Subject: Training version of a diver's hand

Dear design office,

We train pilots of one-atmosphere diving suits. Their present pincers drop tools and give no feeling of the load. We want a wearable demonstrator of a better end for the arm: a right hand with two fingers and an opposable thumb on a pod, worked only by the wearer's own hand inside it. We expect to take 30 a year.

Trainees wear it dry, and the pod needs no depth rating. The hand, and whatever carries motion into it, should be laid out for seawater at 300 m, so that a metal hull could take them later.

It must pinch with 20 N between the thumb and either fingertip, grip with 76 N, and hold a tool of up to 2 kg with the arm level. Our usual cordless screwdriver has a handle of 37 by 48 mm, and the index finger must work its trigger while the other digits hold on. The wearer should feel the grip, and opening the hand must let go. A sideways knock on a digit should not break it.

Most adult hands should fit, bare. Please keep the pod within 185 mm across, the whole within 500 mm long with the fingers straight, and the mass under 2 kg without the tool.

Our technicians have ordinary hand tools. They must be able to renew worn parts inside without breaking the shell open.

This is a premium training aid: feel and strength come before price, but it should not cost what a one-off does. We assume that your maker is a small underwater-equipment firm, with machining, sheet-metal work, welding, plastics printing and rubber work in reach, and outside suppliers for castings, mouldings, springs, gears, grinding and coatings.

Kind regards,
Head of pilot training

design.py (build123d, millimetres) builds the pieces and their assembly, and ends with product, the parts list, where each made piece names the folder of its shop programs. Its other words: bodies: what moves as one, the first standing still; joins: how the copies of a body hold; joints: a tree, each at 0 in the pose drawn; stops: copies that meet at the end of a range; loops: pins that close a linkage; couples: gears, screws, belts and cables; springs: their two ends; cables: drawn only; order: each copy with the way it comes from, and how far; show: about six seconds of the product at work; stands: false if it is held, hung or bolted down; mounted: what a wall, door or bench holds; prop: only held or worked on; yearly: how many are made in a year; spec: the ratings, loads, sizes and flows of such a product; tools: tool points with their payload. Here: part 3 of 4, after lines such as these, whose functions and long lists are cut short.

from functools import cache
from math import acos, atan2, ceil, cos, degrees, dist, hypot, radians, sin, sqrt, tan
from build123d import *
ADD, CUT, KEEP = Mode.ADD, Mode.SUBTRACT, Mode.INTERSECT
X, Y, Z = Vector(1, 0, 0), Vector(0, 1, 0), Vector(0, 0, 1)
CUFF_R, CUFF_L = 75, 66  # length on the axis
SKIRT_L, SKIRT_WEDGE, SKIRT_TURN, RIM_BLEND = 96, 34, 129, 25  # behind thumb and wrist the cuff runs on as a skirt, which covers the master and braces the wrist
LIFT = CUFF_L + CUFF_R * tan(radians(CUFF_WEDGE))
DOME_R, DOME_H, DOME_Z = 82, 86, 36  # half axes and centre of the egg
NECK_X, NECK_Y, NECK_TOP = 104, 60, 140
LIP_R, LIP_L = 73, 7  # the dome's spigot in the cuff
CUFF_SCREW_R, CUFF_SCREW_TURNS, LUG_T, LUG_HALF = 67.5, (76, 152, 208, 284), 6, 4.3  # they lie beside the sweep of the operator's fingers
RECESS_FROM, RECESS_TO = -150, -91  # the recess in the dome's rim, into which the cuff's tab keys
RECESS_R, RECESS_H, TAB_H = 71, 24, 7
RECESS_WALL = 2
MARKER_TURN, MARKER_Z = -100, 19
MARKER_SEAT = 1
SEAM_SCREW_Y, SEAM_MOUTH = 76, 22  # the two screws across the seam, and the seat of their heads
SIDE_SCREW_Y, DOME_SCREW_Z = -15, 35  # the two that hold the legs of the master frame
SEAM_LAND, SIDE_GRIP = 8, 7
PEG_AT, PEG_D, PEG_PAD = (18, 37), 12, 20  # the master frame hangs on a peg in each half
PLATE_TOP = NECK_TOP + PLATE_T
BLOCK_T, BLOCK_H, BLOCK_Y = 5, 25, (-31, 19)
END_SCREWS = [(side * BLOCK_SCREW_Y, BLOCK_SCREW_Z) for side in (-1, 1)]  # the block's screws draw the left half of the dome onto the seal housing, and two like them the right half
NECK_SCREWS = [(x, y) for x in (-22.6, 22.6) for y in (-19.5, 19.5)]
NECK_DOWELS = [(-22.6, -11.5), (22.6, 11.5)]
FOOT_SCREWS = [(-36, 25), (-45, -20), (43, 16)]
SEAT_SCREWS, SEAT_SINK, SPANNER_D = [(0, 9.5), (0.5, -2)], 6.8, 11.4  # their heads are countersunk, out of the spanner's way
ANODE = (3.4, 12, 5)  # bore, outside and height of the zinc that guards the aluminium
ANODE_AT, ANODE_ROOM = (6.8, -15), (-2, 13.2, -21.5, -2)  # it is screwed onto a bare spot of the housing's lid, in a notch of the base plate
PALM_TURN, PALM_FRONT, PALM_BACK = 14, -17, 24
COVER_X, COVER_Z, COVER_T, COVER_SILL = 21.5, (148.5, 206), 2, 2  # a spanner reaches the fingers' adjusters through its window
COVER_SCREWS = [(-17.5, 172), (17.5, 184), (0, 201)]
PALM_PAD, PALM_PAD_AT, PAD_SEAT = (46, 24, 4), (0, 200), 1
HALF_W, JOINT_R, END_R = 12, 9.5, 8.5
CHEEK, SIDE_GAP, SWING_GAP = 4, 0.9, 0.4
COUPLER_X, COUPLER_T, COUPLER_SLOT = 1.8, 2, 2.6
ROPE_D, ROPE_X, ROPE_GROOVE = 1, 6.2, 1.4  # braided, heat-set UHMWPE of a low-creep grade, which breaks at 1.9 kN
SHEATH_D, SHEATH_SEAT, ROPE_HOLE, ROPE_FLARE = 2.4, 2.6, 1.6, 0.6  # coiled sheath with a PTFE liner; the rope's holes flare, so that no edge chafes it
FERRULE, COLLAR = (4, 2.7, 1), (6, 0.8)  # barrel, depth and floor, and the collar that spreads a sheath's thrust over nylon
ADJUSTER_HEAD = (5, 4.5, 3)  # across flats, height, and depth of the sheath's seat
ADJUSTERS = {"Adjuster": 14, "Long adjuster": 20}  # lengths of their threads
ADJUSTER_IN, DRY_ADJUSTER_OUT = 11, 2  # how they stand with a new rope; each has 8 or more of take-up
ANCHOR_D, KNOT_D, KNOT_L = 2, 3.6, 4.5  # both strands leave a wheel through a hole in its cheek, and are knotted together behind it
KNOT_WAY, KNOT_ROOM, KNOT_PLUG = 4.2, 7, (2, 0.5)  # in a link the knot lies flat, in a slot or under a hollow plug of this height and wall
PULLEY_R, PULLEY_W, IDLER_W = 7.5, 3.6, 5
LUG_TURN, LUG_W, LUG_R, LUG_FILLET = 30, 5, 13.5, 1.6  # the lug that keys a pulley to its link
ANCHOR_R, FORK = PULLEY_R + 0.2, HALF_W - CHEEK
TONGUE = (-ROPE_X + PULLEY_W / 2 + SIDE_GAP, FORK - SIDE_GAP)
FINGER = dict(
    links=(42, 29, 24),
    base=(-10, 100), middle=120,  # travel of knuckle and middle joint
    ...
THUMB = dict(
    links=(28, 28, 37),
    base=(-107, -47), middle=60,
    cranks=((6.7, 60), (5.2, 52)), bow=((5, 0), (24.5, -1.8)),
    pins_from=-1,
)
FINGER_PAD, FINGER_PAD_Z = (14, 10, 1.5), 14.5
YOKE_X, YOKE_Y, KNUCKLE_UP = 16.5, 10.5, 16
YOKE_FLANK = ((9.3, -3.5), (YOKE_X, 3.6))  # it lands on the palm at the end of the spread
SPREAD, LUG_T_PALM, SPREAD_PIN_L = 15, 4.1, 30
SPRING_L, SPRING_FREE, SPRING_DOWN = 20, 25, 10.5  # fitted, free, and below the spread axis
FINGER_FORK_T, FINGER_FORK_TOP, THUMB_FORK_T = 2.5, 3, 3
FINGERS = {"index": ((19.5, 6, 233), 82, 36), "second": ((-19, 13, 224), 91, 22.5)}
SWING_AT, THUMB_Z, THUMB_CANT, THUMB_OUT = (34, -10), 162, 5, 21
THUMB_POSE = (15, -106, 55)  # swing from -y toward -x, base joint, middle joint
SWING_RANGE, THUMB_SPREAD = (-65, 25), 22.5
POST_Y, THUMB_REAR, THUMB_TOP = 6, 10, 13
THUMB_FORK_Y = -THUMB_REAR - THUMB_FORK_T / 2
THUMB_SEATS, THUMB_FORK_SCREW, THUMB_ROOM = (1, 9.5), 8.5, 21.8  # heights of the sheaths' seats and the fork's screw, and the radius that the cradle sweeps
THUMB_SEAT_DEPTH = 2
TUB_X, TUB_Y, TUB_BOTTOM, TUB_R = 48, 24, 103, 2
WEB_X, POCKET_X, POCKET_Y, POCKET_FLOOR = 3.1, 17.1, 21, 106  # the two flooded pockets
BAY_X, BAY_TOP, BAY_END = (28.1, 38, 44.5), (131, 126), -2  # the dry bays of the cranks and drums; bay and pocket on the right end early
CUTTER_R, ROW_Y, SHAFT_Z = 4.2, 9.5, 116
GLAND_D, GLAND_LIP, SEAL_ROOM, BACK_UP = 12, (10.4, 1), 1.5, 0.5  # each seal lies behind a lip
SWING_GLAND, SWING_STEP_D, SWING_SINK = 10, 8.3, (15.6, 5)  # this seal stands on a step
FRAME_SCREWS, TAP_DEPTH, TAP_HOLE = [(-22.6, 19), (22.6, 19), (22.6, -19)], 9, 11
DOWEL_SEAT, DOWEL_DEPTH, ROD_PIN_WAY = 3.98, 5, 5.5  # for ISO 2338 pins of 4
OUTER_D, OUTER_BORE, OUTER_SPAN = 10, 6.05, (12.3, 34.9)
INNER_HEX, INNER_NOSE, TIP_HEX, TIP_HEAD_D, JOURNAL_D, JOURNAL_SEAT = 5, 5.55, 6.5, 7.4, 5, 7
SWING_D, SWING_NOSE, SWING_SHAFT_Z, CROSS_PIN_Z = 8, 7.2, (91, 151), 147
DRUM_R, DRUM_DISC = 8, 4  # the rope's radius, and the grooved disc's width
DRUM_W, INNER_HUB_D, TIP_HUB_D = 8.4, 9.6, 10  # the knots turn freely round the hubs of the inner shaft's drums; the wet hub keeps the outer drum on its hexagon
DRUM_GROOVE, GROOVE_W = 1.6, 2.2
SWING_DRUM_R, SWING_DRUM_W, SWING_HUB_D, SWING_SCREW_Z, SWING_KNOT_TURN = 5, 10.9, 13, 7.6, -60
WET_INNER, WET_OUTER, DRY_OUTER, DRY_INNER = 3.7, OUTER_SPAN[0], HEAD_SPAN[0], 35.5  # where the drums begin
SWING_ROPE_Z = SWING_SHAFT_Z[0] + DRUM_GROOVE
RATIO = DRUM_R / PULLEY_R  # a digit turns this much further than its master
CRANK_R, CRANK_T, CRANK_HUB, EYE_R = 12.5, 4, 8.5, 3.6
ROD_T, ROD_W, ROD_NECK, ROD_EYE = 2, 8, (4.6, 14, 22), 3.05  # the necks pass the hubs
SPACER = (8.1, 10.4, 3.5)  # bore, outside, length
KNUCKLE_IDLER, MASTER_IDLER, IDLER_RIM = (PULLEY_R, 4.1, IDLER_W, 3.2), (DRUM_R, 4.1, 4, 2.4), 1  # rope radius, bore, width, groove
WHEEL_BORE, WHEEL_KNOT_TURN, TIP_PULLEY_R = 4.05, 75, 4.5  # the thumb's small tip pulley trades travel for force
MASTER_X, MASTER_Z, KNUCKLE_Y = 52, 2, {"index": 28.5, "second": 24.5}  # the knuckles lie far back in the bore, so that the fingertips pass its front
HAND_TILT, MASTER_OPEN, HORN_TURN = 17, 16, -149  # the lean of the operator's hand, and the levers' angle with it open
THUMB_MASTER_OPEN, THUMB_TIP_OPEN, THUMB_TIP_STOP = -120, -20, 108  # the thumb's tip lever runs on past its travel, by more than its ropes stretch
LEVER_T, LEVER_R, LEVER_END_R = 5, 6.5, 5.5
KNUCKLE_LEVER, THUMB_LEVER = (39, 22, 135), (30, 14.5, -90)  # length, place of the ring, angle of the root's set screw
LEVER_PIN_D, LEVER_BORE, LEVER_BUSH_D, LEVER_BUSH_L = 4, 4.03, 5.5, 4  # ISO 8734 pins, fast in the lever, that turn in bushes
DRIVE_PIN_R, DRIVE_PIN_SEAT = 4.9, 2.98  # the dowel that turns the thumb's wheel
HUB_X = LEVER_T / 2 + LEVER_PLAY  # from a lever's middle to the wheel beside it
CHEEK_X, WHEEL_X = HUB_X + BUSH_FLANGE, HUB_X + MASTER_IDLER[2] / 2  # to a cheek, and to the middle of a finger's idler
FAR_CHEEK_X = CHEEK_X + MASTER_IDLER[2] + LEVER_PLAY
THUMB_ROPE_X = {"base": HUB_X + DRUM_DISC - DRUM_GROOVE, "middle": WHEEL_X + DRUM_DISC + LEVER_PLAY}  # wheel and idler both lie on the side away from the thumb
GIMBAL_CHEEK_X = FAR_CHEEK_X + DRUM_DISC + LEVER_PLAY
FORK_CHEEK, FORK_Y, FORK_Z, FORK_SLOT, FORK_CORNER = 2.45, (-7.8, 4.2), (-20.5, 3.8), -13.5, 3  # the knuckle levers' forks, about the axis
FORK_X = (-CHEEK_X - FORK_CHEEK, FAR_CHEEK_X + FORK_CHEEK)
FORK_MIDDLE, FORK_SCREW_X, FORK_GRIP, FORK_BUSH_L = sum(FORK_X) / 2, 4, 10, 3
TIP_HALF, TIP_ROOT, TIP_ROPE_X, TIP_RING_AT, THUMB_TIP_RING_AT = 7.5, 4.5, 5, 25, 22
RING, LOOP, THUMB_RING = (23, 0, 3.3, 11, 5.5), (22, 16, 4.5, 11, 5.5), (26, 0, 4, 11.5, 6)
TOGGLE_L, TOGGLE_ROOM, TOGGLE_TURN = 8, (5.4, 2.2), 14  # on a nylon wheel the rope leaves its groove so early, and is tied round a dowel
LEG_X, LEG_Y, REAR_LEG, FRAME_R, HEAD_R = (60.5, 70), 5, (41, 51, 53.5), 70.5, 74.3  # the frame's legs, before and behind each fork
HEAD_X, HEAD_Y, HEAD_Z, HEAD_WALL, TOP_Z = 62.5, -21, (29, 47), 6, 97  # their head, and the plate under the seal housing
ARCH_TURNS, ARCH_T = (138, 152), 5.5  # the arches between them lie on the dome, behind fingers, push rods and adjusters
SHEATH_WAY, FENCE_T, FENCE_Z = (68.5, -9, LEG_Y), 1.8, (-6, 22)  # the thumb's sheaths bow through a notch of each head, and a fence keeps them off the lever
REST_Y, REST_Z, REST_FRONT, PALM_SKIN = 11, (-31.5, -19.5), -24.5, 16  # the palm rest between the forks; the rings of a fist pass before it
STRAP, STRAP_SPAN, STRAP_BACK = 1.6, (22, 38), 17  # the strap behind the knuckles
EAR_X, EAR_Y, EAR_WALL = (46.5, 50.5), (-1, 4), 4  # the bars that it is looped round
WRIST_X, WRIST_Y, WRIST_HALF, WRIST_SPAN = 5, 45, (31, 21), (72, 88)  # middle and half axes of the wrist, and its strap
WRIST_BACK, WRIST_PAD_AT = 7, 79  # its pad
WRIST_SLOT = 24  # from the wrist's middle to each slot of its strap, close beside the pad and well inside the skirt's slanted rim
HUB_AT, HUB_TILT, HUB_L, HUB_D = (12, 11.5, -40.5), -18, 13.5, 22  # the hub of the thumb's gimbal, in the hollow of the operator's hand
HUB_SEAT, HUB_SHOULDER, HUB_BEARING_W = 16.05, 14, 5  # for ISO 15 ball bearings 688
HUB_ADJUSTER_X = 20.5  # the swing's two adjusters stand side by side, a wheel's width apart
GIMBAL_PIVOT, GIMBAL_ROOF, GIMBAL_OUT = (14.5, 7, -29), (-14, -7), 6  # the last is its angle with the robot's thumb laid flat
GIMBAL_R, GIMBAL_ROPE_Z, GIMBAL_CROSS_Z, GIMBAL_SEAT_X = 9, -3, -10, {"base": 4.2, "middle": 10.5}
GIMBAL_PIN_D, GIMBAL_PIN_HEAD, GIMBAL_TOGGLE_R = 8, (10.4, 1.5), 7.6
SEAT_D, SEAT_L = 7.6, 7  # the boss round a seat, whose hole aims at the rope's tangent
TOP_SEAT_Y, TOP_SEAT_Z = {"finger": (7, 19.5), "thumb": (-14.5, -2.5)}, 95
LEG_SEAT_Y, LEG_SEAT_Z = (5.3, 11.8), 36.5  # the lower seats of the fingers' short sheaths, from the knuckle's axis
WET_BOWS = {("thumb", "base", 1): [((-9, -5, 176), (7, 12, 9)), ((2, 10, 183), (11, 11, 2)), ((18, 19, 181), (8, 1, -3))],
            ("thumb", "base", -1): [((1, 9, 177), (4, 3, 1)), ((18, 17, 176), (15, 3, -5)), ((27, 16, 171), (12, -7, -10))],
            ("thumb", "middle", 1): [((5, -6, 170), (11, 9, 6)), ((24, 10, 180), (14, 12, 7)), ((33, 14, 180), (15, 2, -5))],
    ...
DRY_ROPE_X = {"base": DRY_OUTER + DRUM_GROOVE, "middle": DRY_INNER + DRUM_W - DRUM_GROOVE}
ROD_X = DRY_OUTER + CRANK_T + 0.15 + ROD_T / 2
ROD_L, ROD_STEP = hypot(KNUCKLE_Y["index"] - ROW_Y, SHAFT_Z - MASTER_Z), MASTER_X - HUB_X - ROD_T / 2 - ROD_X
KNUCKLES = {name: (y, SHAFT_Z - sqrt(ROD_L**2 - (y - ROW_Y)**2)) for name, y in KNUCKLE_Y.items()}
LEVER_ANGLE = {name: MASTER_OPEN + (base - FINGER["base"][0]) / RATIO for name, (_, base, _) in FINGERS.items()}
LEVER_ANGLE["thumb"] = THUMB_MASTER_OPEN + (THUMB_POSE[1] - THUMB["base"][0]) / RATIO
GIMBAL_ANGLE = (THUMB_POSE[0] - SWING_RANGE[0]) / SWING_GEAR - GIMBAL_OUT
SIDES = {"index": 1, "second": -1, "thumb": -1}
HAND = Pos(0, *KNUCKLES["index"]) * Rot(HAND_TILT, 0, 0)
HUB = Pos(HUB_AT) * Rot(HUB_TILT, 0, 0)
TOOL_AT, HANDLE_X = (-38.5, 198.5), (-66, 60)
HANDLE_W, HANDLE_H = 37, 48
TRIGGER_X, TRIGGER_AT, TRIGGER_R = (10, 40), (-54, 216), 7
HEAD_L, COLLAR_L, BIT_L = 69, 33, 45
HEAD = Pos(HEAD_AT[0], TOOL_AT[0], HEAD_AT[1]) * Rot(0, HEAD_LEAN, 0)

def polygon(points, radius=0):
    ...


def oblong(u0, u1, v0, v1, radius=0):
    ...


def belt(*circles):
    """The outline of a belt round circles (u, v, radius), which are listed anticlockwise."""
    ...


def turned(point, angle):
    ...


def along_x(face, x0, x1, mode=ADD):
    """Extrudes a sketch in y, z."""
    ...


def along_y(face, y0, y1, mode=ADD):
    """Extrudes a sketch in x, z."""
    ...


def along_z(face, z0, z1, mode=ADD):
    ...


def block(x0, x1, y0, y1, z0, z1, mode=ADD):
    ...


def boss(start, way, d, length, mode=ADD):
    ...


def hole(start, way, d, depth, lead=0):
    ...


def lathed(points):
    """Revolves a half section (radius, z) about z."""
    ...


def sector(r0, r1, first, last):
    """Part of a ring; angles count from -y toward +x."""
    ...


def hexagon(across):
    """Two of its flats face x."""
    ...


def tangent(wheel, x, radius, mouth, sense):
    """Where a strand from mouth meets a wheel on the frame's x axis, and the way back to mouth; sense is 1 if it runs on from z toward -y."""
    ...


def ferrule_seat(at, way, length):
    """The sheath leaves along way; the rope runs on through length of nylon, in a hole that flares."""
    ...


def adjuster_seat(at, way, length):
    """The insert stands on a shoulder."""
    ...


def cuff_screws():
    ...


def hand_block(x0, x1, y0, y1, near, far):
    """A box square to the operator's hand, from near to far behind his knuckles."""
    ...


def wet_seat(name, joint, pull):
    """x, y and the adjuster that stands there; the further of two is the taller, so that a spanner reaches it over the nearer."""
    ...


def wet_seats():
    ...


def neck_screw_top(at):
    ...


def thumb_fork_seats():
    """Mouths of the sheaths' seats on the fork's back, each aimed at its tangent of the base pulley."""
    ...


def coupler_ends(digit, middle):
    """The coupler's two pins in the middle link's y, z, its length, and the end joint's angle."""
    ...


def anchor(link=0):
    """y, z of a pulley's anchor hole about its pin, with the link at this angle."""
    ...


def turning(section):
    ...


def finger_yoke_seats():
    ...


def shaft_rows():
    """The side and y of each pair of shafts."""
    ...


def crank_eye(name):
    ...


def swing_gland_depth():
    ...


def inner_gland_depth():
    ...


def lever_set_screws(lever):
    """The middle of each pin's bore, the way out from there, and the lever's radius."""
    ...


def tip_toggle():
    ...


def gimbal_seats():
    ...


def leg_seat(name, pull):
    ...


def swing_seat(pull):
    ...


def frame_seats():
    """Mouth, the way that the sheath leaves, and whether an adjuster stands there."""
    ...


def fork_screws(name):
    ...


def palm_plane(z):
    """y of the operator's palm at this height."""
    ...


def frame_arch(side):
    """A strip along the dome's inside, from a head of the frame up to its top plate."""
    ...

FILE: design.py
def frame_side(name):
    """A fork stands on a sill that hangs by two legs from a head, and that on a peg of the dome."""
    side, (y, z), (inner, outer), (low, high), (rear_x, rear_out, back) = SIDES[name], KNUCKLES[name], LEG_X, HEAD_Z, REAR_LEG
    near, sill, (front, behind) = MASTER_X + FORK_X[0], z + FORK_Z[0], (y + FORK_Y[0] - 0.1, y + FORK_Y[1] + 0.1)
    span, foot, (first, last), rear_y = lambda *xs: sorted(side * x for x in xs), sill - FORK_GRIP, STRAP_SPAN, y + CRANK_R + EYE_R + 1.2
    with BuildPart() as part:
        along_x(polygon([(REST_Y, foot), (back, foot), (back, sill + 6), (behind, sill + 6), (behind, sill), (front, sill), (REST_Y, REST_FRONT)]), *span(near, outer))
        along_x(polygon([(REST_Y, foot), (front, foot), (front, low), (LEG_Y, low), (LEG_Y, FENCE_Z[0] - 6)]), *span(inner, outer))
        block(*span(inner, inner + FENCE_T), SHEATH_WAY[1], LEG_Y, *FENCE_Z)
        block(*span(rear_x, rear_out), rear_y, back, sill + 2, low)
        add(hand_block(*span(*EAR_X), EAR_Y[0] - STRAP - EAR_WALL, EAR_Y[1], first, last + EAR_WALL))
        for r, turns, z0 in ((FRAME_R, (-179, 179), foot - 20), (FRAME_R - RECESS_WALL, (RECESS_FROM - 6, RECESS_TO + 6), -LIP_L - 0.5)):
            along_z(sector(r, DOME_R + 10, *turns), z0, low, CUT)
        along_z(sector(HEAD_R - HEAD_WALL, HEAD_R, *span(90, ARCH_TURNS[1])), low, high)
        along_z(polygon([(side * x, v) for x, v in ((HEAD_X, HEAD_Y), (outer, HEAD_Y), (outer, PEG_AT[0] + 6), (HEAD_X, PEG_AT[0] + 18))]), low, high)
        along_z(polygon([(side * x, v) for x, v in ((rear_x, rear_y), (outer - 14, rear_y), (rear_x, back + 4))]), low, high)
        block(*span(MASTER_X + WHEEL_X - 4.5, HEAD_X + 1), y + LEG_SEAT_Y[0] - 4.5, y + LEG_SEAT_Y[1] + 5, low, LEG_SEAT_Z - 1.5)
        along_z(sector(HEAD_R, DOME_R + 10, -179, 179), low, high, CUT)
        block(*span(outer, DOME_R), -DOME_R, DOME_R, low, high, CUT)
        block(*span(inner, SHEATH_WAY[0]), *SHEATH_WAY[1:], low, high, CUT)
        add(hand_block(*span(EAR_X[0] - 8, EAR_X[1] + STRAP + 0.5), EAR_Y[0] - STRAP - 0.5, EAR_Y[1] + STRAP + 0.5, first - 0.3, last + 0.3), mode=CUT)
        add(hand_block(*span(*EAR_X), *EAR_Y, first - 1, last + 1))
        hole((side * outer, SIDE_SCREW_Y, DOME_SCREW_Z), -side * X, 4, outer - HEAD_X)
        hole((side * outer, *PEG_AT), -side * X, PEG_D + 0.3, outer - HEAD_X - 0.7, 0.6)
    return part.part


def make_master_frame():
    """The palm rest keeps the two sills level and carries the thumb's hub."""
    near, wide, rod = MASTER_X + FORK_X[0], GIMBAL_R + SEAT_D / 2, (BAY_X[0] - 0.3, ROD_X + ROD_T / 2 + 0.7)
    edge, front, reach = DRY_ROPE_X["middle"] + SEAT_D / 2 + 0.5, TOP_SEAT_Y["thumb"][0] - SEAT_D / 2 - 1, near + 4 - HUB_AT[0]
    right = [(edge, TUB_Y), (rod[1], TUB_Y), (rod[1], 11), (rod[0], 11), (rod[0], TUB_Y + 3)]
    plate = [(-edge, front), (-26.5, front), (-26.5, 0), (17.5, 0), (17.5, -TUB_Y), (edge, -TUB_Y), *right, *((-x, y) for x, y in right[::-1])]
    with BuildPart() as hub:
        boss((0, 0, 0), Z, HUB_D, HUB_L + 2)
        along_z(polygon([(0, 1 - HUB_D / 2), (HUB_ADJUSTER_X - 1, -wide), (HUB_ADJUSTER_X - 1, wide), (0, HUB_D / 2 - 1)]), 0.5, 5)
        along_y(polygon([(-HUB_D / 2 - 6, HUB_L), (-HUB_D / 2 + 2, 4), (HUB_ADJUSTER_X - 1, 4), (reach, 8), (reach, HUB_L + 2), (HUB_D / 2, HUB_L + 2)]), -3, 6.5)
        block(GIMBAL_R + 3, HUB_ADJUSTER_X - 1, -wide + 1, wide - 1, GIMBAL_ROPE_Z - SEAT_D / 2 - 0.2, 0.5)
    with BuildPart() as part:
        along_x(polygon([(REST_Y, REST_Z[0]), *((palm_plane(z), z) for z in REST_Z), (REST_Y, REST_FRONT)], 1.5), -near - 2, near + 2)
        add(HUB * hub.part)
        along_z(polygon(plate, 1.5), TOP_Z, TUB_BOTTOM)
        posts = [at - way * (SEAT_L / 2) for at, way, _ in (swing_seat(1), swing_seat(-1))]
        along_z(belt(*((p.X, p.Y, 3.4) for p in posts)), SWING_ROPE_Z, TUB_BOTTOM)
        for name in FINGERS:
            add([frame_side(name), frame_arch(SIDES[name])])
        for at, way, _ in frame_seats():
            boss(at, -way, SEAT_D, SEAT_L)
        up = Vector(heading(HUB, Z))
        below = Vector(HUB_AT) - up * 0.3
        hole(below, up, HUB_SHOULDER, HUB_L)
        hole(below, up, HUB_SEAT, HUB_BEARING_W + 0.3, 0.6)
        hole(Vector(HUB_AT) + up * HUB_L, -up, HUB_SEAT, HUB_BEARING_W, 0.3)
        hole(Vector(HUB_AT) + up * HUB_L, up, HUB_SEAT + 0.6, 12)
        hole((*SWING_AT, TUB_BOTTOM), -Z, SWING_SINK[0], TUB_BOTTOM - SWING_SHAFT_Z[0] + 5)
        for at in (at for name in FINGERS for at in fork_screws(name)):
            hole(at, Z, 4.5, FORK_GRIP)
            hole(at, -Z, 7.6, 25)
        for at in FRAME_SCREWS:
            hole((*at, TOP_Z), Z, 4.5, TUB_BOTTOM - TOP_Z, 2.25)
        for at, way, adjusted in frame_seats():
            (adjuster_seat if adjusted else ferrule_seat)(at, way, SEAT_L + 3.5)
        for name in FINGERS:  # a groove in each head passes the rear ferrule and its sheath
            hole(*leg_seat(name, 1)[:2], COLLAR[0] + 0.2, HEAD_Z[1] - LEG_SEAT_Z + 2)
    return part.part


# ---- Bought parts
def socket(top, across, depth):
    with Locations((0, 0, top)):
        add(Solid.extrude(polygon([turned((across / 2 / cos(radians(30)), 0), 60 * k) for k in range(6)]), -Z * depth), mode=CUT)


def screw(standard, d, length):
    r = d / 2
    tip = [(r, 0.12 * d - length), (r - 0.12 * d, -length), (0, -length)]
    head = {"ISO4762": [(0, d), ({3: 2.5, 4: 3.15}[d], d), ({3: 2.75, 4: 3.5}[d], 0.9 * d), ({3: 2.75, 4: 3.5}[d], 0), (r, 0)],
            "ISO7380": [(0, 1.65), (1.3, 1.65), (2.3, 1), (2.85, 0.3), (2.85, 0), (r, 0)],
            "ISO10642": [(0, 0), (1.12 * d, 0), (r, -0.62 * d)], "ISO4026": [(0, 0), (r, 0)]}[standard]
    with BuildPart() as part:
        lathed(head + tip)
        socket(head[0][1], {"ISO4762": {3: 2.5, 4: 3}[d], "ISO7380": 2, "ISO10642": {3: 2, 4: 2.5}[d], "ISO4026": 1.5}[standard], 0.4 * d)
    return part.part


def dowel(d, length):
    r, edge = d / 2, d / 10
    return turning([(0, 0), (r - edge, 0), (r, edge), (r, length - edge), (r - edge, length), (0, length)])


def ring(bore, outside, z0, z1):
    return turning([(bore / 2, z0), (outside / 2, z0), (outside / 2, z1), (bore / 2, z1)])


def bush(bore, outside, length, flange, thick):
    """The flange stands on z = 0; the barrel is 0.04 tight in its seat and runs 0.04 free."""
    r, q = bore / 2 + 0.02, outside / 2 + 0.02
    return turning([(r, thick), (flange / 2, thick), (flange / 2, 0), (q, 0), (q, thick - length + 0.2), (q - 0.2, thick - length), (r, thick - length)])


def o_ring(bore, cord):
    with BuildPart() as part:
        Torus((bore + cord) / 2, cord / 2)
    return part.part


def knot_plug():
    """Its lid lies under z = 0."""
    (high, wall), r = KNOT_PLUG, KNOT_ROOM / 2 - 0.05
    return turning([(0, 0), (r, 0), (r, -high), (r - wall, -high), (r - wall, -wall), (0, -wall)])


def ferrule():
    """Its collar stands on z = 0."""
    (d, depth, floor), (collar, high) = FERRULE, COLLAR
    return turning([(SHEATH_SEAT / 2, high), (SHEATH_SEAT / 2, floor - depth), (0.65, floor - depth), (0.65, -depth), (d / 2, -depth), (d / 2, 0), (collar / 2, 0), (collar / 2, high)])


def adjuster(length):
    """A hollow M3 screw; the sheath sits in its hexagon head, which stands on z = 0."""
    across, high, depth = ADJUSTER_HEAD
    with BuildPart() as part:
        along_z(hexagon(across), 0, high)
        boss((0, 0, 0), -Z, 3, length)
        hole((0, 0, high), -Z, SHEATH_SEAT, depth)
        hole((0, 0, -length), Z, 1.4, length + high, 0.3)
    return part.part


def hand_strap():
    """Looped through the frame's ears and closed on itself; z runs along the operator's hand."""
    (inner, outer), (low, high) = EAR_X, EAR_Y
    with BuildPart() as part:
        with BuildSketch(Plane.XY.offset(-STRAP_SPAN[1])):
            with Locations((0, high)):
                Ellipse(inner, STRAP_BACK + STRAP - high)
                Ellipse(inner - STRAP, STRAP_BACK - high, mode=CUT)
                Rectangle(2 * outer, outer, align=(Align.CENTER, Align.MAX), mode=CUT)
            for side in (-1, 1):
                add(oblong(*sorted((side * (inner - STRAP), side * (outer + STRAP))), low - STRAP, high + STRAP, 1))
                add(oblong(*sorted((side * inner, side * outer)), low, high), mode=CUT)
        extrude(amount=STRAP_SPAN[1] - STRAP_SPAN[0])
    return part.part


def wrist_strap():
    """It passes through two slots of the cuff's skirt and round the wrist, and closes on itself."""
    a, b = WRIST_HALF
    with BuildPart() as part:
        for grow, mode in ((STRAP, ADD), (0, CUT)):
            with BuildSketch(Plane.XY.offset(-2 * SKIRT_L)):
                add(oblong(WRIST_X - WRIST_SLOT - grow, WRIST_X + WRIST_SLOT + grow, WRIST_Y, DOME_R))
                Circle(CUFF_R + grow, mode=KEEP)
                with Locations((WRIST_X, WRIST_Y)):
                    Ellipse(a + grow, b + grow)
            extrude(amount=2 * SKIRT_L, mode=mode)
        add(hand_block(-CUFF_R, CUFF_R, -CUFF_R, CUFF_R, *WRIST_SPAN), mode=KEEP)
    return part.part


@cache
def screwdriver():
    """Housing and grip, in the palm's frame."""
    (y, z), (butt, neck) = TOOL_AT, HANDLE_X
    rows = [(butt, 0.3), (butt + 2, 0.58), (butt + 6, 0.8), (butt + 12, 0.95), (butt + 20, 1)]
    section = lambda x, f: Plane.YZ.offset(x) * oblong(y - f * HANDLE_W / 2, y + f * HANDLE_W / 2, z - f * HANDLE_H / 2, z + f * HANDLE_H / 2, f * HANDLE_W * 0.45)
    with BuildPart() as handle:
        loft([section(*row) for row in rows])
        extrude(section(butt + 20, 1), neck - butt - 20, X)
    with BuildPart() as head:
        rows = [(-14, 28, 24), (-9, 41, 33), (2, 47, 37), (16, 46, 38), (32, 44, 38), (36, 41, 37), (HEAD_L - 3, 41, 36), (HEAD_L, 38, 34)]
        loft([HEAD * Plane.XY.offset(h) * oblong(-a / 2, a / 2, -b / 2, b / 2, b * 0.3) for h, a, b in rows], ruled=True)
    with BuildPart() as red:
        along_y(polygon([(-55, 181), (-8, 182), (8, 198), (20, 221), (4, 221), (-22, 207), (-53, 201)], 2), y - HANDLE_W, y - 5)
        along_x(oblong(y - 8, y + 8, z - 12, z + 12, 3), -50, neck + 5)
        along_y(polygon([(30, 224), (46, 210), (70, 196), (70, 224)]), y - HANDLE_W, y + HANDLE_W)
    with BuildPart() as trigger:
        along_x(belt((y, z + 4, TRIGGER_R), (*TRIGGER_AT, TRIGGER_R)), *TRIGGER_X)
        fillet(trigger.edges().filter_by(Plane.YZ), 2)
    with BuildPart() as housing:
        add(handle.part)
        add(red.part, mode=KEEP)
        add(head.part)
        add(trigger.part)
    with BuildPart() as grip:
        add(handle.part)
        add(red.part, mode=CUT)
        add(head.part, mode=CUT)
        add(trigger.part, mode=CUT)
    return housing.part, grip.part


def screwdriver_collar():
    return turning([(0, 0), (17.5, 0), (17, 12), (15.5, COLLAR_L - 2), (14, COLLAR_L), (0, COLLAR_L)])


def screwdriver_bit():
    """Quarter-inch hexagon bit in its chuck."""
    with BuildPart() as part:
        lathed([(0, 0), (12, 0), (11.5, 1.5), (2.6, 1.5), (2.6, BIT_L - 7), (0.6, BIT_L), (0, BIT_L)])
        along_z(polygon([turned((6.35 / 2 / cos(radians(30)), 0), 60 * k) for k in range(6)]), 13, BIT_L - 10)
    return part.part


# ---- Where everything stands, what moves as one, and the order of assembly
POD = Pos(0, 0, LIFT)
PALM = POD * Rot(0, 0, PALM_TURN)
# what moves out of the way before a joint runs through its whole range
ROOM_FOR = {"index knuckle": {"thumb middle": -40}, "index middle": {"index knuckle": -60}, "second knuckle": {"thumb middle": -40}, "second middle": {"second knuckle": -70},
            "second spread": {"index spread": 5}, "thumb base": {"index knuckle": -60, "second knuckle": -70, "thumb middle": -30}, "thumb middle": {}}
places, bodies, joins, joints, loops, couples, stops, springs = {}, {"pod": []}, [], [], [], [], [], []


def point(frame, *xyz):
    return [round(v, 3) for v in (frame * Pos(*xyz)).position]


def heading(frame, way):
    return [round(v, 5) for v in (frame * Pos(Vector(way).normalized())).position - frame.position]


def seat(frame, at, way, x_dir=None):
    """A place at a point of a frame, with its z along way."""
    return frame * Plane(at, x_dir=x_dir, z_dir=way).location


def copy(piece, place, body="pod", to=None, how="press"):
    places.setdefault(piece, []).append(place)
    name = f"{piece}-{len(places[piece])}"
    bodies.setdefault(body, []).append(name)
    if to:
        joins.append([name, to, how])
    return name


def put(steps, piece, place, body="pod", to=None, how="press", way=None, travel=0, path=None):
    """Places a copy and adds its step; it comes along its own z unless way or path says otherwise."""
    name = copy(piece, place, body, to, how)
    steps.append({"put": [name], **({"path": path} if path else {"from": way or heading(place, Z), "travel": travel} if travel else {})})
    return name


def put_group(steps, name, group, way=None, travel=0):
    steps += [{"group": name, "steps": group}, {"put": ["@" + name], **({"from": way, "travel": travel} if way else {})}]


def put_pin(steps, piece, frame, at, way, body, to=None):
    """A pin whose middle lies at the point, driven in from way."""
    length = int(piece.split("x")[-1])
    return put(steps, piece, seat(frame, at, way) * Pos(0, 0, -length / 2), body, to, travel=length + 6)


def put_bushes(steps, frame, at, way, ends, body, to, piece="Joint bush"):
    for end, side in zip(ends, (-1, 1)):
        put(steps, piece, seat(frame, Vector(at) + way * end, way * side), body, to, travel=5)


def put_fork_bushes(steps, frame, cheeks, body, to, out, piece="Lever bush"):
    """Their flanges face each other, so they come in between the cheeks."""
    for x in cheeks:
        place = seat(frame, X * x, X * (-1 if x > 0 else 1))
        put(steps, piece, place, body, to, path=[[3.4 * v for v in heading(place, Z)], [20 * v for v in heading(frame, out)]])


def put_ferrules(steps, frame, seats, body, to):
    for at, way in seats:
        put(steps, "Ferrule", seat(frame, at, way), body, to, "glue", travel=4)


def put_adjuster(steps, at, way, out, piece="Adjuster"):
    put(steps, piece, seat(POD, Vector(at) + way * out, way), travel=ADJUSTERS[piece] - out + 1)


def hinge(name, on, frame, axis, moves=None, **more):
    joints.append({"name": name, "type": "hinge", "on": on, "moves": moves or name, "at": point(frame), "axis": heading(frame, axis), **more})


def link_frames(digit, root, base, middle):
    first = root * Rot(base, 0, 0)
    second = first * Pos(0, 0, digit["links"][0]) * Rot(middle, 0, 0)
    return first, second, second * Pos(0, 0, digit["links"][1]) * Rot(coupler_ends(digit, middle)[3], 0, 0)


def build_digit(name, digit, yoke_frame, root, base, middle, yoke_way):
    """Links, coupler and pulleys, pinned into their yoke. Gives the steps, the yoke's copy and the links' frames."""
    kind, steps, first_steps = "Thumb" if digit is THUMB else "Finger", [], []
    first, second, third = link_frames(digit, root, base, middle)
    pins_from = X * digit["pins_from"]
    yoke_body, first_body, middle_body, end_body, coupler_body = (f"{name} {part}" for part in ("yoke", "first link", "middle link", "end link", "coupler"))
    end = put(steps, f"{kind} end link", third, end_body)
    put_bushes(steps, third, (0, 0, 0), X, (SIDE_GAP - FORK, FORK - SIDE_GAP), end_body, end)
    if digit is THUMB:
        put(steps, "Thumb tip", third, end_body, end, "glue", travel=30)
    else:
        put(steps, "Finger pad", seat(third, (0, PAD_SEAT - END_R, FINGER_PAD_Z), -Y, X), end_body, end, "glue", travel=5)
    eye, other, _, _ = coupler_ends(digit, middle)
    place = seat(second, (COUPLER_X + COUPLER_T / 2, *eye), -X, Vector(0, other[0] - eye[0], other[1] - eye[1]))
    put(steps, f"{kind} coupler", place, coupler_body, way=heading(third, (0, -1, -1)), travel=30)
    put_pin(steps, "Dowel 2.5x14", second, (0, *other), X, end_body, end)
    link = put(steps, f"{kind} middle link", second, middle_body, way=heading(second, -Z), travel=50)
    put_pin(steps, "Hinge pin 3x22", third, (0, 0, 0), pins_from, middle_body, link)
    lug = second * Pos(0.15 - ROPE_X, 0, 0) * Rot(-LUG_TURN, 0, 0)
    put(steps, "Joint pulley", seat(lug, (0, 0, 0), X, Y), middle_body, way=heading(lug, -Z), travel=25)
    put(steps, "Knot plug", seat(second, (-HALF_W, *anchor()), -X), middle_body, link, "glue", travel=4)  # set in silicone
    root_link = put(first_steps, f"{kind} first link", first, first_body)
    put_bushes(first_steps, first, (0, 0, 0), X, (-HALF_W, HALF_W), first_body, root_link, "Lever bush")
    put_bushes(first_steps, first, (0, 0, digit["links"][0]), X, TONGUE, first_body, root_link)
    lug = first * Pos(ROPE_X, 0, 0) * Rot(-LUG_TURN, 0, 0)
    put(first_steps, "Knuckle pulley", seat(lug, (0, 0, 0), X, Y), first_body, way=heading(lug, -Z), travel=25)
    put(first_steps, "Knuckle idler", seat(first, (-ROPE_X - IDLER_W / 2, 0, 0), X), first_body, way=heading(first, -Z), travel=22)
    if digit is FINGER:  # the cap is set in silicone, and peels off for a new rope
        put(first_steps, "Blue duct cap" if name == "second" else "Duct cap", first, first_body, root_link, "glue", way=heading(first, Y), travel=8)
    put_group(steps, first_body, first_steps, heading(second, -Z), 25)
    put_pin(steps, "Coupler pin 2.5x10", second, (COUPLER_X, *eye), X, first_body, root_link)
    put_pin(steps, "Hinge pin 3x22", second, (0, 0, 0), pins_from, middle_body, link)
    yoke = put(steps, f"{kind} yoke", yoke_frame, yoke_body, way=heading(yoke_frame, yoke_way), travel=30)
    put_pin(steps, "Hinge pin 4x32", first, (0, 0, 0), X, yoke_body, yoke)
    if digit is THUMB:
        screw_at = Vector(0, -THUMB_REAR, THUMB_FORK_SCREW)
        put(steps, "Insert M3x5", seat(yoke_frame, screw_at, -Y), yoke_body, yoke, travel=8)
        put(steps, "Thumb spring fork", yoke_frame, yoke_body, way=heading(yoke_frame, -Y), travel=8)
        put(steps, "Screw M3x8", seat(yoke_frame, screw_at - Y * THUMB_FORK_T, -Y), yoke_body, travel=12)
    else:
        put(steps, "Finger spring fork", yoke_frame, yoke_body, yoke, "glue", way=heading(yoke_frame, -Z), travel=12)
        put_ferrules(steps, yoke_frame, finger_yoke_seats(), yoke_body, yoke)

    joint = f"{name} base" if digit is THUMB else f"{name} knuckle"
    spans = {joint: [digit["base"][0] - base, digit["base"][1] - base], f"{name} middle": [-middle, digit["middle"] - middle]}
    hinge(joint, yoke_body, first, X, first_body, range=spans[joint], holds_by="hand", after=ROOM_FOR[joint])
    hinge(f"{name} middle", first_body, second, X, middle_body, range=spans[f"{name} middle"], holds_by="hand", after=ROOM_FOR[f"{name} middle"])
    hinge(f"{name} end", middle_body, third, X, end_body)
    hinge(coupler_body, first_body, second * Pos(COUPLER_X, *eye), X)
    loops.append({"between": [coupler_body, end_body], "at": point(second, COUPLER_X, *other), "axis": heading(second, X)})
    for (moved, span), pair in zip(spans.items(), ([root_link, yoke], [link, root_link])):
        stops.extend({"joint": moved, "at": at, "between": pair} for at in span)
    return steps, yoke, (first, second, third)


def centre_yoke(steps, name, on, frame, travel, yoke, holder):
    """The spread joint and its spring; frame lies on the spread axis, over the spring."""
    spring = put(steps, "Centring spring", seat(frame, (-SPRING_L / 2, 0, -SPRING_DOWN), X), on, way=heading(frame, Z), travel=20)
    springs.append({"copy": spring, "from": [on, point(frame, -SPRING_L / 2, 0, -SPRING_DOWN)], "to": [f"{name} yoke", point(frame, SPRING_L / 2, 0, -SPRING_DOWN)], "window": True})
    hinge(f"{name} spread", on, frame, Y, f"{name} yoke", range=[-travel, travel], holds_by="load", after=ROOM_FOR.get(f"{name} spread", {}))
    stops.extend({"joint": f"{name} spread", "at": at, "between": [yoke, holder]} for at in (-travel, travel))


def lock_pin(steps, frame, lever, end, body):
    # set screws have a nylon locking patch, and the other screws get threadlocker; neither is listed
    at, way, _ = lever_set_screws(lever)[end]
    length = 3 if end else 4
    put(steps, f"Set screw M3x{length}", seat(frame, at + way * (LEVER_PIN_D / 2 + length), way), body, travel=10)


def thumb_wheel_place(lever):
    return seat(lever * Rot(-WHEEL_KNOT_TURN, 0, 0), X * (HUB_X + DRUM_DISC), -X, Z)


def build_levers(name, side, frame, bend, on):
    """A digit's two master levers with their rings; side is 1 where the operator's finger lies on the lever's -x."""
    steps, tip_steps, thumb = [], [], name == "thumb"
    sizes, first = THUMB_LEVER if thumb else KNUCKLE_LEVER, frame * Rot(LEVER_ANGLE[name], 0, 0)
    second = first * Pos(0, 0, sizes[0]) * Rot(bend, 0, 0)
    body, tip_body, out = f"{name} lever", f"{name} tip lever", X * side
    ring_piece, tip_piece, (*_, pad) = {"thumb": ("Thumb ring", "Thumb tip lever", THUMB_RING), "index": ("Finger ring", "Tip lever", RING), "second": ("Finger loop", "Tip lever with loop", LOOP)}[name]
    lever = put(steps, "Thumb lever" if thumb else "Knuckle lever", first, body)
    if thumb:
        put_pin(steps, "Dowel 3x8", first, (2, 0, DRIVE_PIN_R), X, body, lever)
        put(steps, "Thumb wheel", thumb_wheel_place(first), body, way=heading(first, X), travel=8)
    put(steps, ring_piece, first * Pos(0, 0, sizes[1]), body, way=heading(first, -out), travel=8)
    put(steps, "Countersunk M4x10", seat(first, Z * sizes[1] - out * (LEVER_T / 2 + pad), -out), body, path=[[11.5 * v for v in heading(first, -out)], [14 * v for v in heading(first, Z)]])
    tip = put(tip_steps, tip_piece, second, tip_body)
    put_fork_bushes(tip_steps, second, (-CHEEK_X, CHEEK_X), tip_body, tip, -Z)
    if thumb:
        lug = second * Pos(THUMB_ROPE_X["middle"], 0, 0) * Rot(-LUG_TURN, 0, 0)
        put(tip_steps, "Tip pulley", seat(lug, (0, 0, 0), X, Y), tip_body, way=heading(lug, -Z), travel=25)
    else:
        put_pin(tip_steps, "Dowel 3x8", second, (side * (TIP_HALF - TOGGLE_L / 2), *tip_toggle()), out, tip_body, tip)
    put_group(steps, tip_body, tip_steps, heading(second, Z), 25)
    put_pin(steps, "Lever pin 4x20" if thumb else "Lever pin 4x14", second, X * (2.8 * thumb), out, body)
    lock_pin(steps, first, sizes, 1, body)
    hinge(body, on, first, X)
    hinge(tip_body, body, second, X)
    return steps, lever, (first, second)


# Seal housing: three pairs of shafts, which go in from the dry side through the caps' holes, and the thumb's swing shaft
unit = []
housing = put(unit, "Seal housing", POD)
UP, DOWN = [0, 0, 1], [0, 0, -1]
AXLES = {name: POD * Pos(0, y, SHAFT_Z) for name, (_, y) in shaft_rows().items()}
CLOCKS = {"thumb": 0, **{name: LEVER_ANGLE[name] + HORN_TURN + 60 for name in FINGERS}}
SHAFTS = {name: seat(AXLES[name] * Rot(CLOCKS[name], 0, 0), (0, 0, 0), X * side, Z) for name, side in SIDES.items()}
OVER, OPPOSITE = Rot(180, 0, 0), Rot(0, 0, 180)  # the knots of two drums that face each other stand opposite
heads, drums = {}, {}  # the crank or drum on each outer shaft's head, and the body and place of each drum


def put_drum(piece, place, body, way):
    put(unit, piece, place, body, way=way, travel=40)
    return body, place


for name, shaft in SHAFTS.items():
    outer_body, inner_body, seal = f"{name} outer shaft", f"{name} inner shaft", POCKET_X + GLAND_LIP[1]
    put(unit, "Journal bush", shaft * Pos(0, 0, WEB_X), to=housing, path=[[3.5 * v for v in heading(shaft, Z)], [0, 0, 40]])
    put(unit, "Shaft O-ring 10", shaft * Pos(0, 0, seal + SEAL_ROOM - 0.6), travel=35)
    put(unit, "Back-up ring 10", shaft * Pos(0, 0, seal + SEAL_ROOM), travel=35)
    put(unit, "Gland bush", shaft * Pos(0, 0, BAY_X[0]), to=housing, path=[[8.4 * v for v in heading(shaft, Z)], [0, 0, -25]])
    drums[name, "base", False] = put_drum("Outer drum", shaft * Pos(0, 0, WET_OUTER + DRUM_DISC) * OPPOSITE * OVER, outer_body, UP)
    if name == "thumb":
        place = shaft * Pos(0, 0, DRY_OUTER)
        heads[name], drums[name, "base", True] = put(unit, "Head drum", place, outer_body, way=DOWN, travel=40), (outer_body, place)
    else:
        place = seat(AXLES[name] * Rot(LEVER_ANGLE[name] + HORN_TURN, 0, 0), X * (SIDES[name] * (DRY_OUTER + CRANK_T / 2) - CRANK_T / 2), X, Z)
        heads[name] = put(unit, "Crank", place, outer_body, way=DOWN, travel=35)
    outer = put(unit, "Outer shaft", shaft, outer_body, heads[name], "glue", travel=45)
    floor = OUTER_SPAN[1] - inner_gland_depth()
    put(unit, "Shaft O-ring 6", shaft * Pos(0, 0, floor + SEAL_ROOM - 0.6), outer_body, travel=25)
    put(unit, "Back-up ring 6", shaft * Pos(0, 0, floor + SEAL_ROOM), outer_body, travel=25)
    put(unit, "Inner bush", shaft * Pos(0, 0, OUTER_SPAN[1]), outer_body, outer, travel=22)
    drums[name, "middle", False] = put_drum("Inner drum", shaft * Pos(0, 0, WET_INNER), inner_body, UP)
    drums[name, "middle", True] = put_drum("Tip drum", shaft * Pos(0, 0, DRY_INNER + DRUM_W) * OPPOSITE * OVER, inner_body, DOWN)
    put(unit, "Inner shaft", shaft, inner_body, travel=55)
    steps = []
    cap = put(steps, "Shaft cap", shaft * Pos(0, 0, BAY_X[2]), to=housing, how="glue")
    put(steps, "Journal bush", shaft * Pos(0, 0, BAY_X[2]) * OVER, to=cap, travel=6)
    put_group(unit, f"{name} cap", steps, heading(shaft, Z), 12)
    hinge(outer_body, "pod", AXLES[name] * Pos(SIDES[name] * seal, 0), X)
    hinge(inner_body, outer_body, AXLES[name] * Pos(SIDES[name] * seal, 0), X)

SWING = POD * Pos(*SWING_AT) * Rot(0, 0, 180 - THUMB_POSE[0])
SWING_DRUM, floor = SWING * Pos(0, 0, SWING_SHAFT_Z[0]) * Rot(0, 0, SWING_KNOT_TURN), NECK_TOP - swing_gland_depth()
put(unit, "Shaft bush", SWING * Pos(0, 0, TUB_BOTTOM) * OVER, to=housing, travel=8)
put(unit, "Back-up ring 8", SWING * Pos(0, 0, floor), travel=16)
put(unit, "Shaft O-ring 8", SWING * Pos(0, 0, floor + BACK_UP + 0.6), travel=16)
put(unit, "Shaft bush", SWING * Pos(0, 0, NECK_TOP - SWING_SINK[1]), to=housing, travel=14)
put(unit, "Swing shaft", SWING, "thumb cradle", travel=55)
put(unit, "Swing drum", SWING_DRUM, "thumb cradle", way=DOWN, travel=14)
put(unit, "Set screw M3x4", seat(SWING_DRUM, (-INNER_HEX / 2 - 4, 0, SWING_SCREW_Z), -X), "thumb cradle", travel=10)
hinge("thumb swing", "pod", SWING * Pos(0, 0, NECK_TOP), -Z, "thumb cradle", range=[end - THUMB_POSE[0] for end in SWING_RANGE], holds_by="hand")

# Master
master, levers, LEVERS = [], {}, {}
frame = put(master, "Master frame", POD)
for side in (-1, 1):
    put(master, "Insert M3x5", seat(POD, (side * LEG_X[1], SIDE_SCREW_Y, DOME_SCREW_Z), X * side), to=frame, travel=8)
for at, way, adjusted in frame_seats():
    if adjusted:
        put(master, "Insert M3x5", seat(POD, at, way), to=frame, travel=7)
        put_adjuster(master, at, way, DRY_ADJUSTER_OUT)
    elif at in [leg_seat(name, -1)[0] for name in FINGERS]:  # this ferrule slides in from the middle, under the head's wall
        put(master, "Ferrule", seat(POD, at, way), to=frame, how="glue", path=[[3.5 * v for v in heading(POD, way)], [-at.X / 3, 0, 0]])
    else:
        put_ferrules(master, POD, [(at, way)], "pod", frame)

GIMBAL = POD * HUB * Rot(0, 0, 180 - GIMBAL_ANGLE)
for place in (GIMBAL * Pos(0, 0, HUB_BEARING_W) * OVER, GIMBAL * Pos(0, 0, HUB_BEARING_W + SPACER[2])):
    rings = [copy("Bearing 688 outer ring", place, "pod", frame, "glue"), copy("Bearing 688 inner ring", place, "thumb gimbal")]
    master.append({"put": rings, "from": heading(place, Z), "travel": 15})
    if "Bearing spacer" not in places:
        put(master, "Bearing spacer", GIMBAL * Pos(0, 0, HUB_BEARING_W), "thumb gimbal", travel=20)
PIVOTS = {"thumb": GIMBAL * Pos(GIMBAL_PIVOT), **{name: POD * Pos(SIDES[name] * MASTER_X, *at) for name, at in KNUCKLES.items()}}
BENDS = {"thumb": THUMB_TIP_OPEN + THUMB_POSE[2] * PULLEY_R / TIP_PULLEY_R, **{name: middle / RATIO for name, (_, _, middle) in FINGERS.items()}}

steps, pivot = [], PIVOTS["thumb"]
gimbal = put(steps, "Thumb gimbal", GIMBAL, "thumb gimbal")
put_ferrules(steps, GIMBAL, gimbal_seats(), "thumb gimbal", gimbal)
put_pin(steps, "Dowel 3x8", GIMBAL, (GIMBAL_TOGGLE_R, 0, -0.5 - TOGGLE_L / 2), Z, "thumb gimbal", gimbal)
put_fork_bushes(steps, pivot, (-CHEEK_X, GIMBAL_CHEEK_X), "thumb gimbal", gimbal, -Z)
hinge("thumb gimbal", "pod", GIMBAL, -Z)
group, levers["thumb"], LEVERS["thumb"] = build_levers("thumb", 1, pivot, BENDS["thumb"], "thumb gimbal")
put_group(steps, "thumb levers", group, heading(pivot, (0, 1, -0.7)), 25)
put(steps, "Master idler", seat(pivot, X * (THUMB_ROPE_X["middle"] - MASTER_IDLER[2] / 2), X), "thumb lever", way=heading(pivot, -Z), travel=22)
put_pin(steps, "Lever pin 4x22", pivot, X * (GIMBAL_CHEEK_X - CHEEK_X) / 2, X, "thumb lever")
lock_pin(steps, LEVERS["thumb"][0], THUMB_LEVER, 0, "thumb lever")
put_group(master, "thumb master", steps, heading(GIMBAL, -Z), 30)
put(master, "Gimbal pin", GIMBAL, "thumb gimbal", travel=40)
put_pin(master, "Grooved pin 3x18", GIMBAL, (0, 0, GIMBAL_CROSS_Z), -Y, "thumb gimbal", gimbal)

ROD_TOPS = {}
for name in FINGERS:
    steps, side, pivot, body = [], SIDES[name], PIVOTS[name], f"{name} lever"
    fork = put(steps, "Lever fork", pivot * Pos(side * FORK_MIDDLE, 0, 0))
    put_fork_bushes(steps, pivot, (-side * CHEEK_X, side * FAR_CHEEK_X), "pod", fork, Y, "Fork bush")
    group, levers[name], LEVERS[name] = build_levers(name, side, pivot, BENDS[name], "pod")
    put_group(steps, f"{name} levers", group, heading(pivot, (0, -0.7, 1)), 25)
    put(steps, "Master idler", seat(pivot, X * side * HUB_X, X * side), body, way=heading(pivot, Z), travel=22)
    put_pin(steps, "Lever pin 4x16", pivot, X * side * FORK_MIDDLE, X * side, body)
    lock_pin(steps, LEVERS[name][0], KNUCKLE_LEVER, 0, body)
    master += [{"group": f"{name} master", "steps": steps}, {"put": [f"@{name} master"], "path": [[0, 0, 10], [-side * 17, 0, 0], [0, -60, 20]]}]
    for at in fork_screws(name):
        put(master, "Screw M4x16", seat(POD, at, -Z), travel=30)
    top = ROD_TOPS[name] = Vector(side * ROD_X, *crank_eye(name))
    along = Vector(0, *KNUCKLES[name]) - Vector(0, ROW_Y, SHAFT_Z)
    bottom = top + along + X * side * ROD_STEP
    put(master, "Push rod", seat(POD, top, X * side, along), f"{name} push rod", path=[[-side * 4.5, 0, 0], [0, 0, -34], [-side * 25, 0, 0], [0, 60, 0]])
    put(master, "Rod pin", seat(POD, bottom - X * side * (ROD_T / 2 + 0.2), -X * side), body, levers[name], "glue", travel=14)
    hinge(f"{name} push rod", f"{name} outer shaft", POD * Pos(top), X)
    loops.append({"between": [f"{name} push rod", body], "at": point(POD, *bottom), "axis": [1, 0, 0]})
put_group(unit, "master", master, [0, 0.1, -1], 35)
for at in FRAME_SCREWS:
    put(unit, "Countersunk M4x12", seat(POD, (*at, TOP_Z), -Z), travel=25)
for name, top in ROD_TOPS.items():
    put(unit, "Rod pin", seat(POD, top + X * SIDES[name] * (ROD_T / 2 + 0.15), X * SIDES[name]), f"{name} outer shaft", heads[name], "glue", travel=24)

# The dry ropes are strung, and the dome's halves close round this unit; they are only screwed, and slide off again to bare its caps, drums and knots
order, halves = unit, {}
for side, piece in ((-1, "Dome left"), (1, "Dome right")):
    steps = []
    halves[side] = put(steps, piece, POD)
    for x, y in cuff_screws():
        if x * side > 0:
            put(steps, "Insert M3x5", seat(POD, (x, y, -LIP_L), -Z), to=halves[side], travel=8)
    for way in (-1, 1) if side < 0 else ():
        put(steps, "Insert M3x5", seat(POD, (-1.5, way * SEAM_SCREW_Y, DOME_SCREW_Z), X), to=halves[side], travel=10)
    put_group(order, piece, steps, [side, 0, 0], 80)
for way in (-1, 1):
    put(order, "Screw M3x30", seat(POD, (SEAM_MOUTH, way * SEAM_SCREW_Y, DOME_SCREW_Z), X), travel=50)
for at in END_SCREWS:
    put(order, "Countersunk M3x10", seat(POD, (NECK_X / 2, *at), X), travel=15)
out = Vector(*turned((0, -1), MARKER_TURN))
put(order, "Marker", seat(POD, out * (RECESS_R - MARKER_SEAT) + Z * MARKER_Z, out), to=halves[-1], how="glue", travel=12)
for side in (-1, 1):
    put(order, "Screw M3x12", seat(POD, (side * (LEG_X[1] + SIDE_GRIP), SIDE_SCREW_Y, DOME_SCREW_Z), X * side), travel=30)

# Base plate, thumb, palm and fingers
for at in NECK_DOWELS:
    put(order, "Dowel 4x12", POD * Pos(*at, NECK_TOP - DOWEL_DEPTH), to=housing, travel=12)
steps = []
plate = put(steps, "Base plate", POD)
for at in FOOT_SCREWS:
    put(steps, "Insert M4x6", POD * Pos(*at, PLATE_TOP), to=plate, travel=8)
put_group(order, "base plate", steps, UP, 25)
for at in NECK_SCREWS:
    top = neck_screw_top(at)
    put(order, "Countersunk M4x16" if top == PLATE_TOP else "Countersunk M4x10", POD * Pos(*at, top), travel=25)
put(order, "Seat plate", POD, travel=12)  # the wet ropes are knotted into their drums first, and threaded up through it
for at in SEAT_SCREWS:
    put(order, "Countersunk M3x16", POD * Pos(*at, PLATE_TOP), travel=20)
put(order, "Anode", POD * Pos(*ANODE_AT, NECK_TOP), travel=12)
put(order, "Screw M3x12", POD * Pos(*ANODE_AT, NECK_TOP + ANODE[2]), travel=18)
for x, y, piece in wet_seats():
    put_adjuster(order, (x, y, PLATE_TOP), Z, ADJUSTERS[piece] - ADJUSTER_IN, piece)
put(order, "Corner block", POD, way=[-1, 0, 0], travel=10)
for at in END_SCREWS:
    put(order, "Screw M3x12", seat(POD, (3 - BLOCK_T - NECK_X / 2, *at), -X), travel=18)

YOKES = {"thumb": SWING * Pos(0, 0, THUMB_Z) * Rot(0, THUMB_CANT, 0), **{name: PALM * Pos(at) for name, (at, _, _) in FINGERS.items()}}
LINKS, steps = {}, []
group, yoke, LINKS["thumb"] = build_digit("thumb", THUMB, YOKES["thumb"], YOKES["thumb"] * Pos(0, THUMB_OUT), *THUMB_POSE[1:], -Y)
cradle = put(steps, "Thumb cradle", SWING * Pos(0, 0, THUMB_Z), "thumb cradle")
put_bushes(steps, YOKES["thumb"], (0, 0, 0), Y, (-POST_Y, POST_Y), "thumb cradle", cradle, "Long joint bush")
centre_yoke(steps, "thumb", "thumb cradle", YOKES["thumb"] * Pos(0, THUMB_FORK_Y), THUMB_SPREAD, yoke, cradle)
put_group(steps, "thumb digit", group, heading(YOKES["thumb"], Z), 30)
put_pin(steps, "Hinge pin 3x22", YOKES["thumb"], (0, -0.5, 0), -Y, "thumb yoke", yoke)
put_group(order, "thumb", steps, UP, 25)
put_pin(order, "Grooved pin 3x18", SWING, (0, 0, CROSS_PIN_Z), -X, "thumb cradle", cradle)
stops.extend({"joint": "thumb swing", "at": end - THUMB_POSE[0], "between": [cradle, plate]} for end in SWING_RANGE)

steps = []
palm = put(steps, "Palm", POD)
for x, z in COVER_SCREWS:
    put(steps, "Insert M3x4", seat(PALM, (x, PALM_BACK - 1, z), Y), to=palm, travel=8)
put(steps, "Palm pad", seat(PALM, (PALM_PAD_AT[0], PALM_FRONT + PAD_SEAT, PALM_PAD_AT[1]), -Y, X), to=palm, how="glue", travel=6)
put_group(order, "palm", steps, UP, 40)
for at in FOOT_SCREWS:
    put(order, "Screw M4x10", POD * Pos(*at, PLATE_TOP + 4), travel=16)
for name, (_, base, middle) in FINGERS.items():
    group, yoke, LINKS[name] = build_digit(name, FINGER, YOKES[name], YOKES[name] * Pos(0, 0, KNUCKLE_UP), base, middle, -Z)
    put_bushes(group, YOKES[name], (0, 0, 0), Y, (-YOKE_Y, YOKE_Y), f"{name} yoke", yoke)
    centre_yoke(order, name, "pod", YOKES[name], SPREAD, yoke, palm)
    put_group(order, f"{name} finger", group, UP, 40)
    put_pin(order, "Hinge pin 3x30", YOKES[name], (0, 0, 0), Y, "pod", palm)
put(order, "Palm cover", PALM, way=heading(PALM, Y), travel=8)
for x, z in COVER_SCREWS:
    put(order, "Button screw M3x6", seat(PALM, (x, PALM_BACK - 1 + COVER_T, z), Y), travel=12)

# Cuff and straps, and the screwdriver in the grip
steps = []
cuff = put(steps, "Cuff", POD)
put(steps, "Wrist pad", seat(POD * HAND, (WRIST_X, WRIST_BACK + PALM_PAD[2], -WRIST_PAD_AT), -Y, X), to=cuff, how="glue", travel=6)
put_group(order, "cuff", steps, DOWN, 110)
for x, y in cuff_screws():
    put(order, "Screw M3x10", seat(POD, (x, y, -LIP_L - LUG_T), -Z), travel=30)
order.append({"put": [copy("Hand strap", POD * HAND, to=frame, how="tie")], "in_place": "threaded"})
order.append({"put": [copy("Wrist strap", POD, to=cuff, how="tie")], "in_place": "threaded"})
tool = [copy(piece, PALM * place, "screwdriver") for piece, place in (("Screwdriver housing", Pos()), ("Screwdriver grip", Pos()), ("Screwdriver collar", HEAD * Pos(0, 0, HEAD_L)), ("Screwdriver bit", HEAD * Pos(0, 0, HEAD_L + COLLAR_L)))]
order.append({"put": tool, "from": heading(PALM, X), "travel": 120})
joints.append({"name": "screwdriver", "type": "slide", "on": "pod", "moves": "screwdriver", "at": point(PALM, 0, *TOOL_AT), "axis": heading(PALM, X), "range": [0, 150], "loose": True})


# ---- Ropes. Nothing is electric: there is no supply rail, board, sensor or stop circuit, and opening the hand lets go.
# Each driven joint has a loop of two strands, whose pull is 1 and -1; the adjuster of each sets preload and timing
cables = []


def station(body, frame, at, way):
    return [body, point(frame, *at), heading(frame, way)]


def wrap(body, frame, x, radius, first, last, lead=0):
    """Stations round a pulley on the frame's x axis; angles count from z toward -y, and lead is the shift in a turn."""
    count, way = max(1, ceil(abs(last - first) / 60)), 1 if last > first else -1
    angles = [first + (last - first) * k / count for k in range(count + 1)]
    return [station(body, frame, (x + lead * abs(a - last) / 360, *turned((0, radius), a)), (0, *turned((-way, 0), a))) for a in angles]


def strand(before, sheathed, after):
    cables.append({"d": ROPE_D, "finish": "white plastic", "through": before + sheathed + after})
    cables.append({"d": SHEATH_D, "finish": "black plastic", "through": sheathed})


def knot(body, frame, at, way):
    cables.append({"d": KNOT_D, "finish": "white plastic", "through": [station(body, frame, Vector(at) + way * k, way) for k in (0, KNOT_L)]})


def rope_couple(follows, drive, ratio=1):
    couples.append({"follows": follows, "drive": drive, "ratio": ratio, "cable": True})


def in_seat(body, frame, at, way, out=None):
    """The sheath's end and the next station; out is how far an adjuster stands out there."""
    end, mouth = (FERRULE[2] - FERRULE[1], COLLAR[1]) if out is None else (out + ADJUSTER_HEAD[1] - ADJUSTER_HEAD[2], out + ADJUSTER_HEAD[1])
    return [station(body, frame, Vector(at) + way * length, way) for length in (end + 0.1, mouth + 0.2)]


def backward(stations):
    return [[body, at, [-v for v in way]] for body, at, way in stations[::-1]]


def off_drum(name, joint, dry, pull, last):
    """From the knot round the drum; enough rope lies on it for the joint's whole travel."""
    body, place = drums[name, joint, dry]
    x, (_, y, z) = point(place, 0, 0, DRUM_GROOVE)[0], heading(place, X)
    turn = ((degrees(atan2(-y, z)) - last) * pull - 60) % 360 + 60
    return wrap(body, AXLES[name], x + pull * ROPE_D / 2, DRUM_R, last + turn * pull, last)


def bows(rows, last="pod"):
    """The last station may ride on another body."""
    return [station(last if row is rows[-1] else "pod", POD, *row) for row in rows]


def wet_strand(name, joint, pull):
    """From a drum in the flooded pocket, through seat plate, palm and yoke, to the joint's pulley."""
    thumb, base, yoke = name == "thumb", joint == "base", f"{name} yoke"
    u, v, piece = wet_seat(name, joint, pull)
    x, (_, angle, bend) = ROPE_X if base else -ROPE_X, THUMB_POSE if thumb else FINGERS[name]
    tip, bow = PLATE_TOP - ADJUSTER_IN, WET_BOWS[name, joint, pull]
    before = off_drum(name, joint, False, pull, tangent(Pos(0, shaft_rows()[name][1], SHAFT_Z), u, DRUM_R, (u, v, tip), pull)[0])
    sheathed = in_seat("pod", POD, (u, v, PLATE_TOP), Z, ADJUSTERS[piece] - ADJUSTER_IN)
    if thumb:
        at, way = thumb_fork_seats()[2 * base + (pull > 0)]
        root, leaves = YOKES[name] * Pos(0, THUMB_OUT), tangent(Pos(0, THUMB_OUT), x, PULLEY_R, at, -pull)[0] - 360 * (pull < 0)
        sheathed += bows(bow, "thumb cradle") + [station(yoke, YOKES[name], at + way * out, -way) for out in (0.5, 0.1 - THUMB_SEAT_DEPTH)]
    else:
        root, leaves = YOKES[name] * Pos(0, 0, KNUCKLE_UP), 90 * pull
        sheathed += bows(bow) + backward(in_seat(yoke, YOKES[name], (x, -pull * PULLEY_R, YOKE_FLANK[0][1]), -Z))
    if base:
        after = wrap(f"{name} first link", root, x, PULLEY_R, leaves, angle - LUG_TURN)
    else:
        extra = pull > 0  # a whole turn keeps this strand on its idler
        after = wrap(f"{name} first link", root, x - ROPE_D * (not extra), PULLEY_R, leaves, angle + 90 * pull - 360 * extra, 0.8 * extra)
        after += wrap(f"{name} middle link", LINKS[name][1], x + 0.15, PULLEY_R, 90 * pull - bend, -LUG_TURN)
    strand(before + [station("pod", POD, (u, v, tip), Z)], sheathed, after)


def to_tip_lever(name, pull, first):
    """Over the master's idler to the tip lever's wheel or pulley."""
    thumb = name == "thumb"
    side, x, tip_x, radius = (1, THUMB_ROPE_X["middle"], THUMB_ROPE_X["middle"], TIP_PULLEY_R) if thumb else (SIDES[name], WHEEL_X, TIP_ROPE_X, DRUM_R)
    leaves = pull * degrees(acos((DRUM_R - radius) / (THUMB_LEVER if thumb else KNUCKLE_LEVER)[0]))
    last = first - pull * ((first - LEVER_ANGLE[name] - leaves) * pull % 360)
    over = wrap(f"{name} lever", PIVOTS[name], side * (x - pull * 0.6), DRUM_R, first, last)
    return over + wrap(f"{name} tip lever", LEVERS[name][1], side * tip_x, radius, leaves - BENDS[name], pull * TOGGLE_TURN * (not thumb) - LUG_TURN)
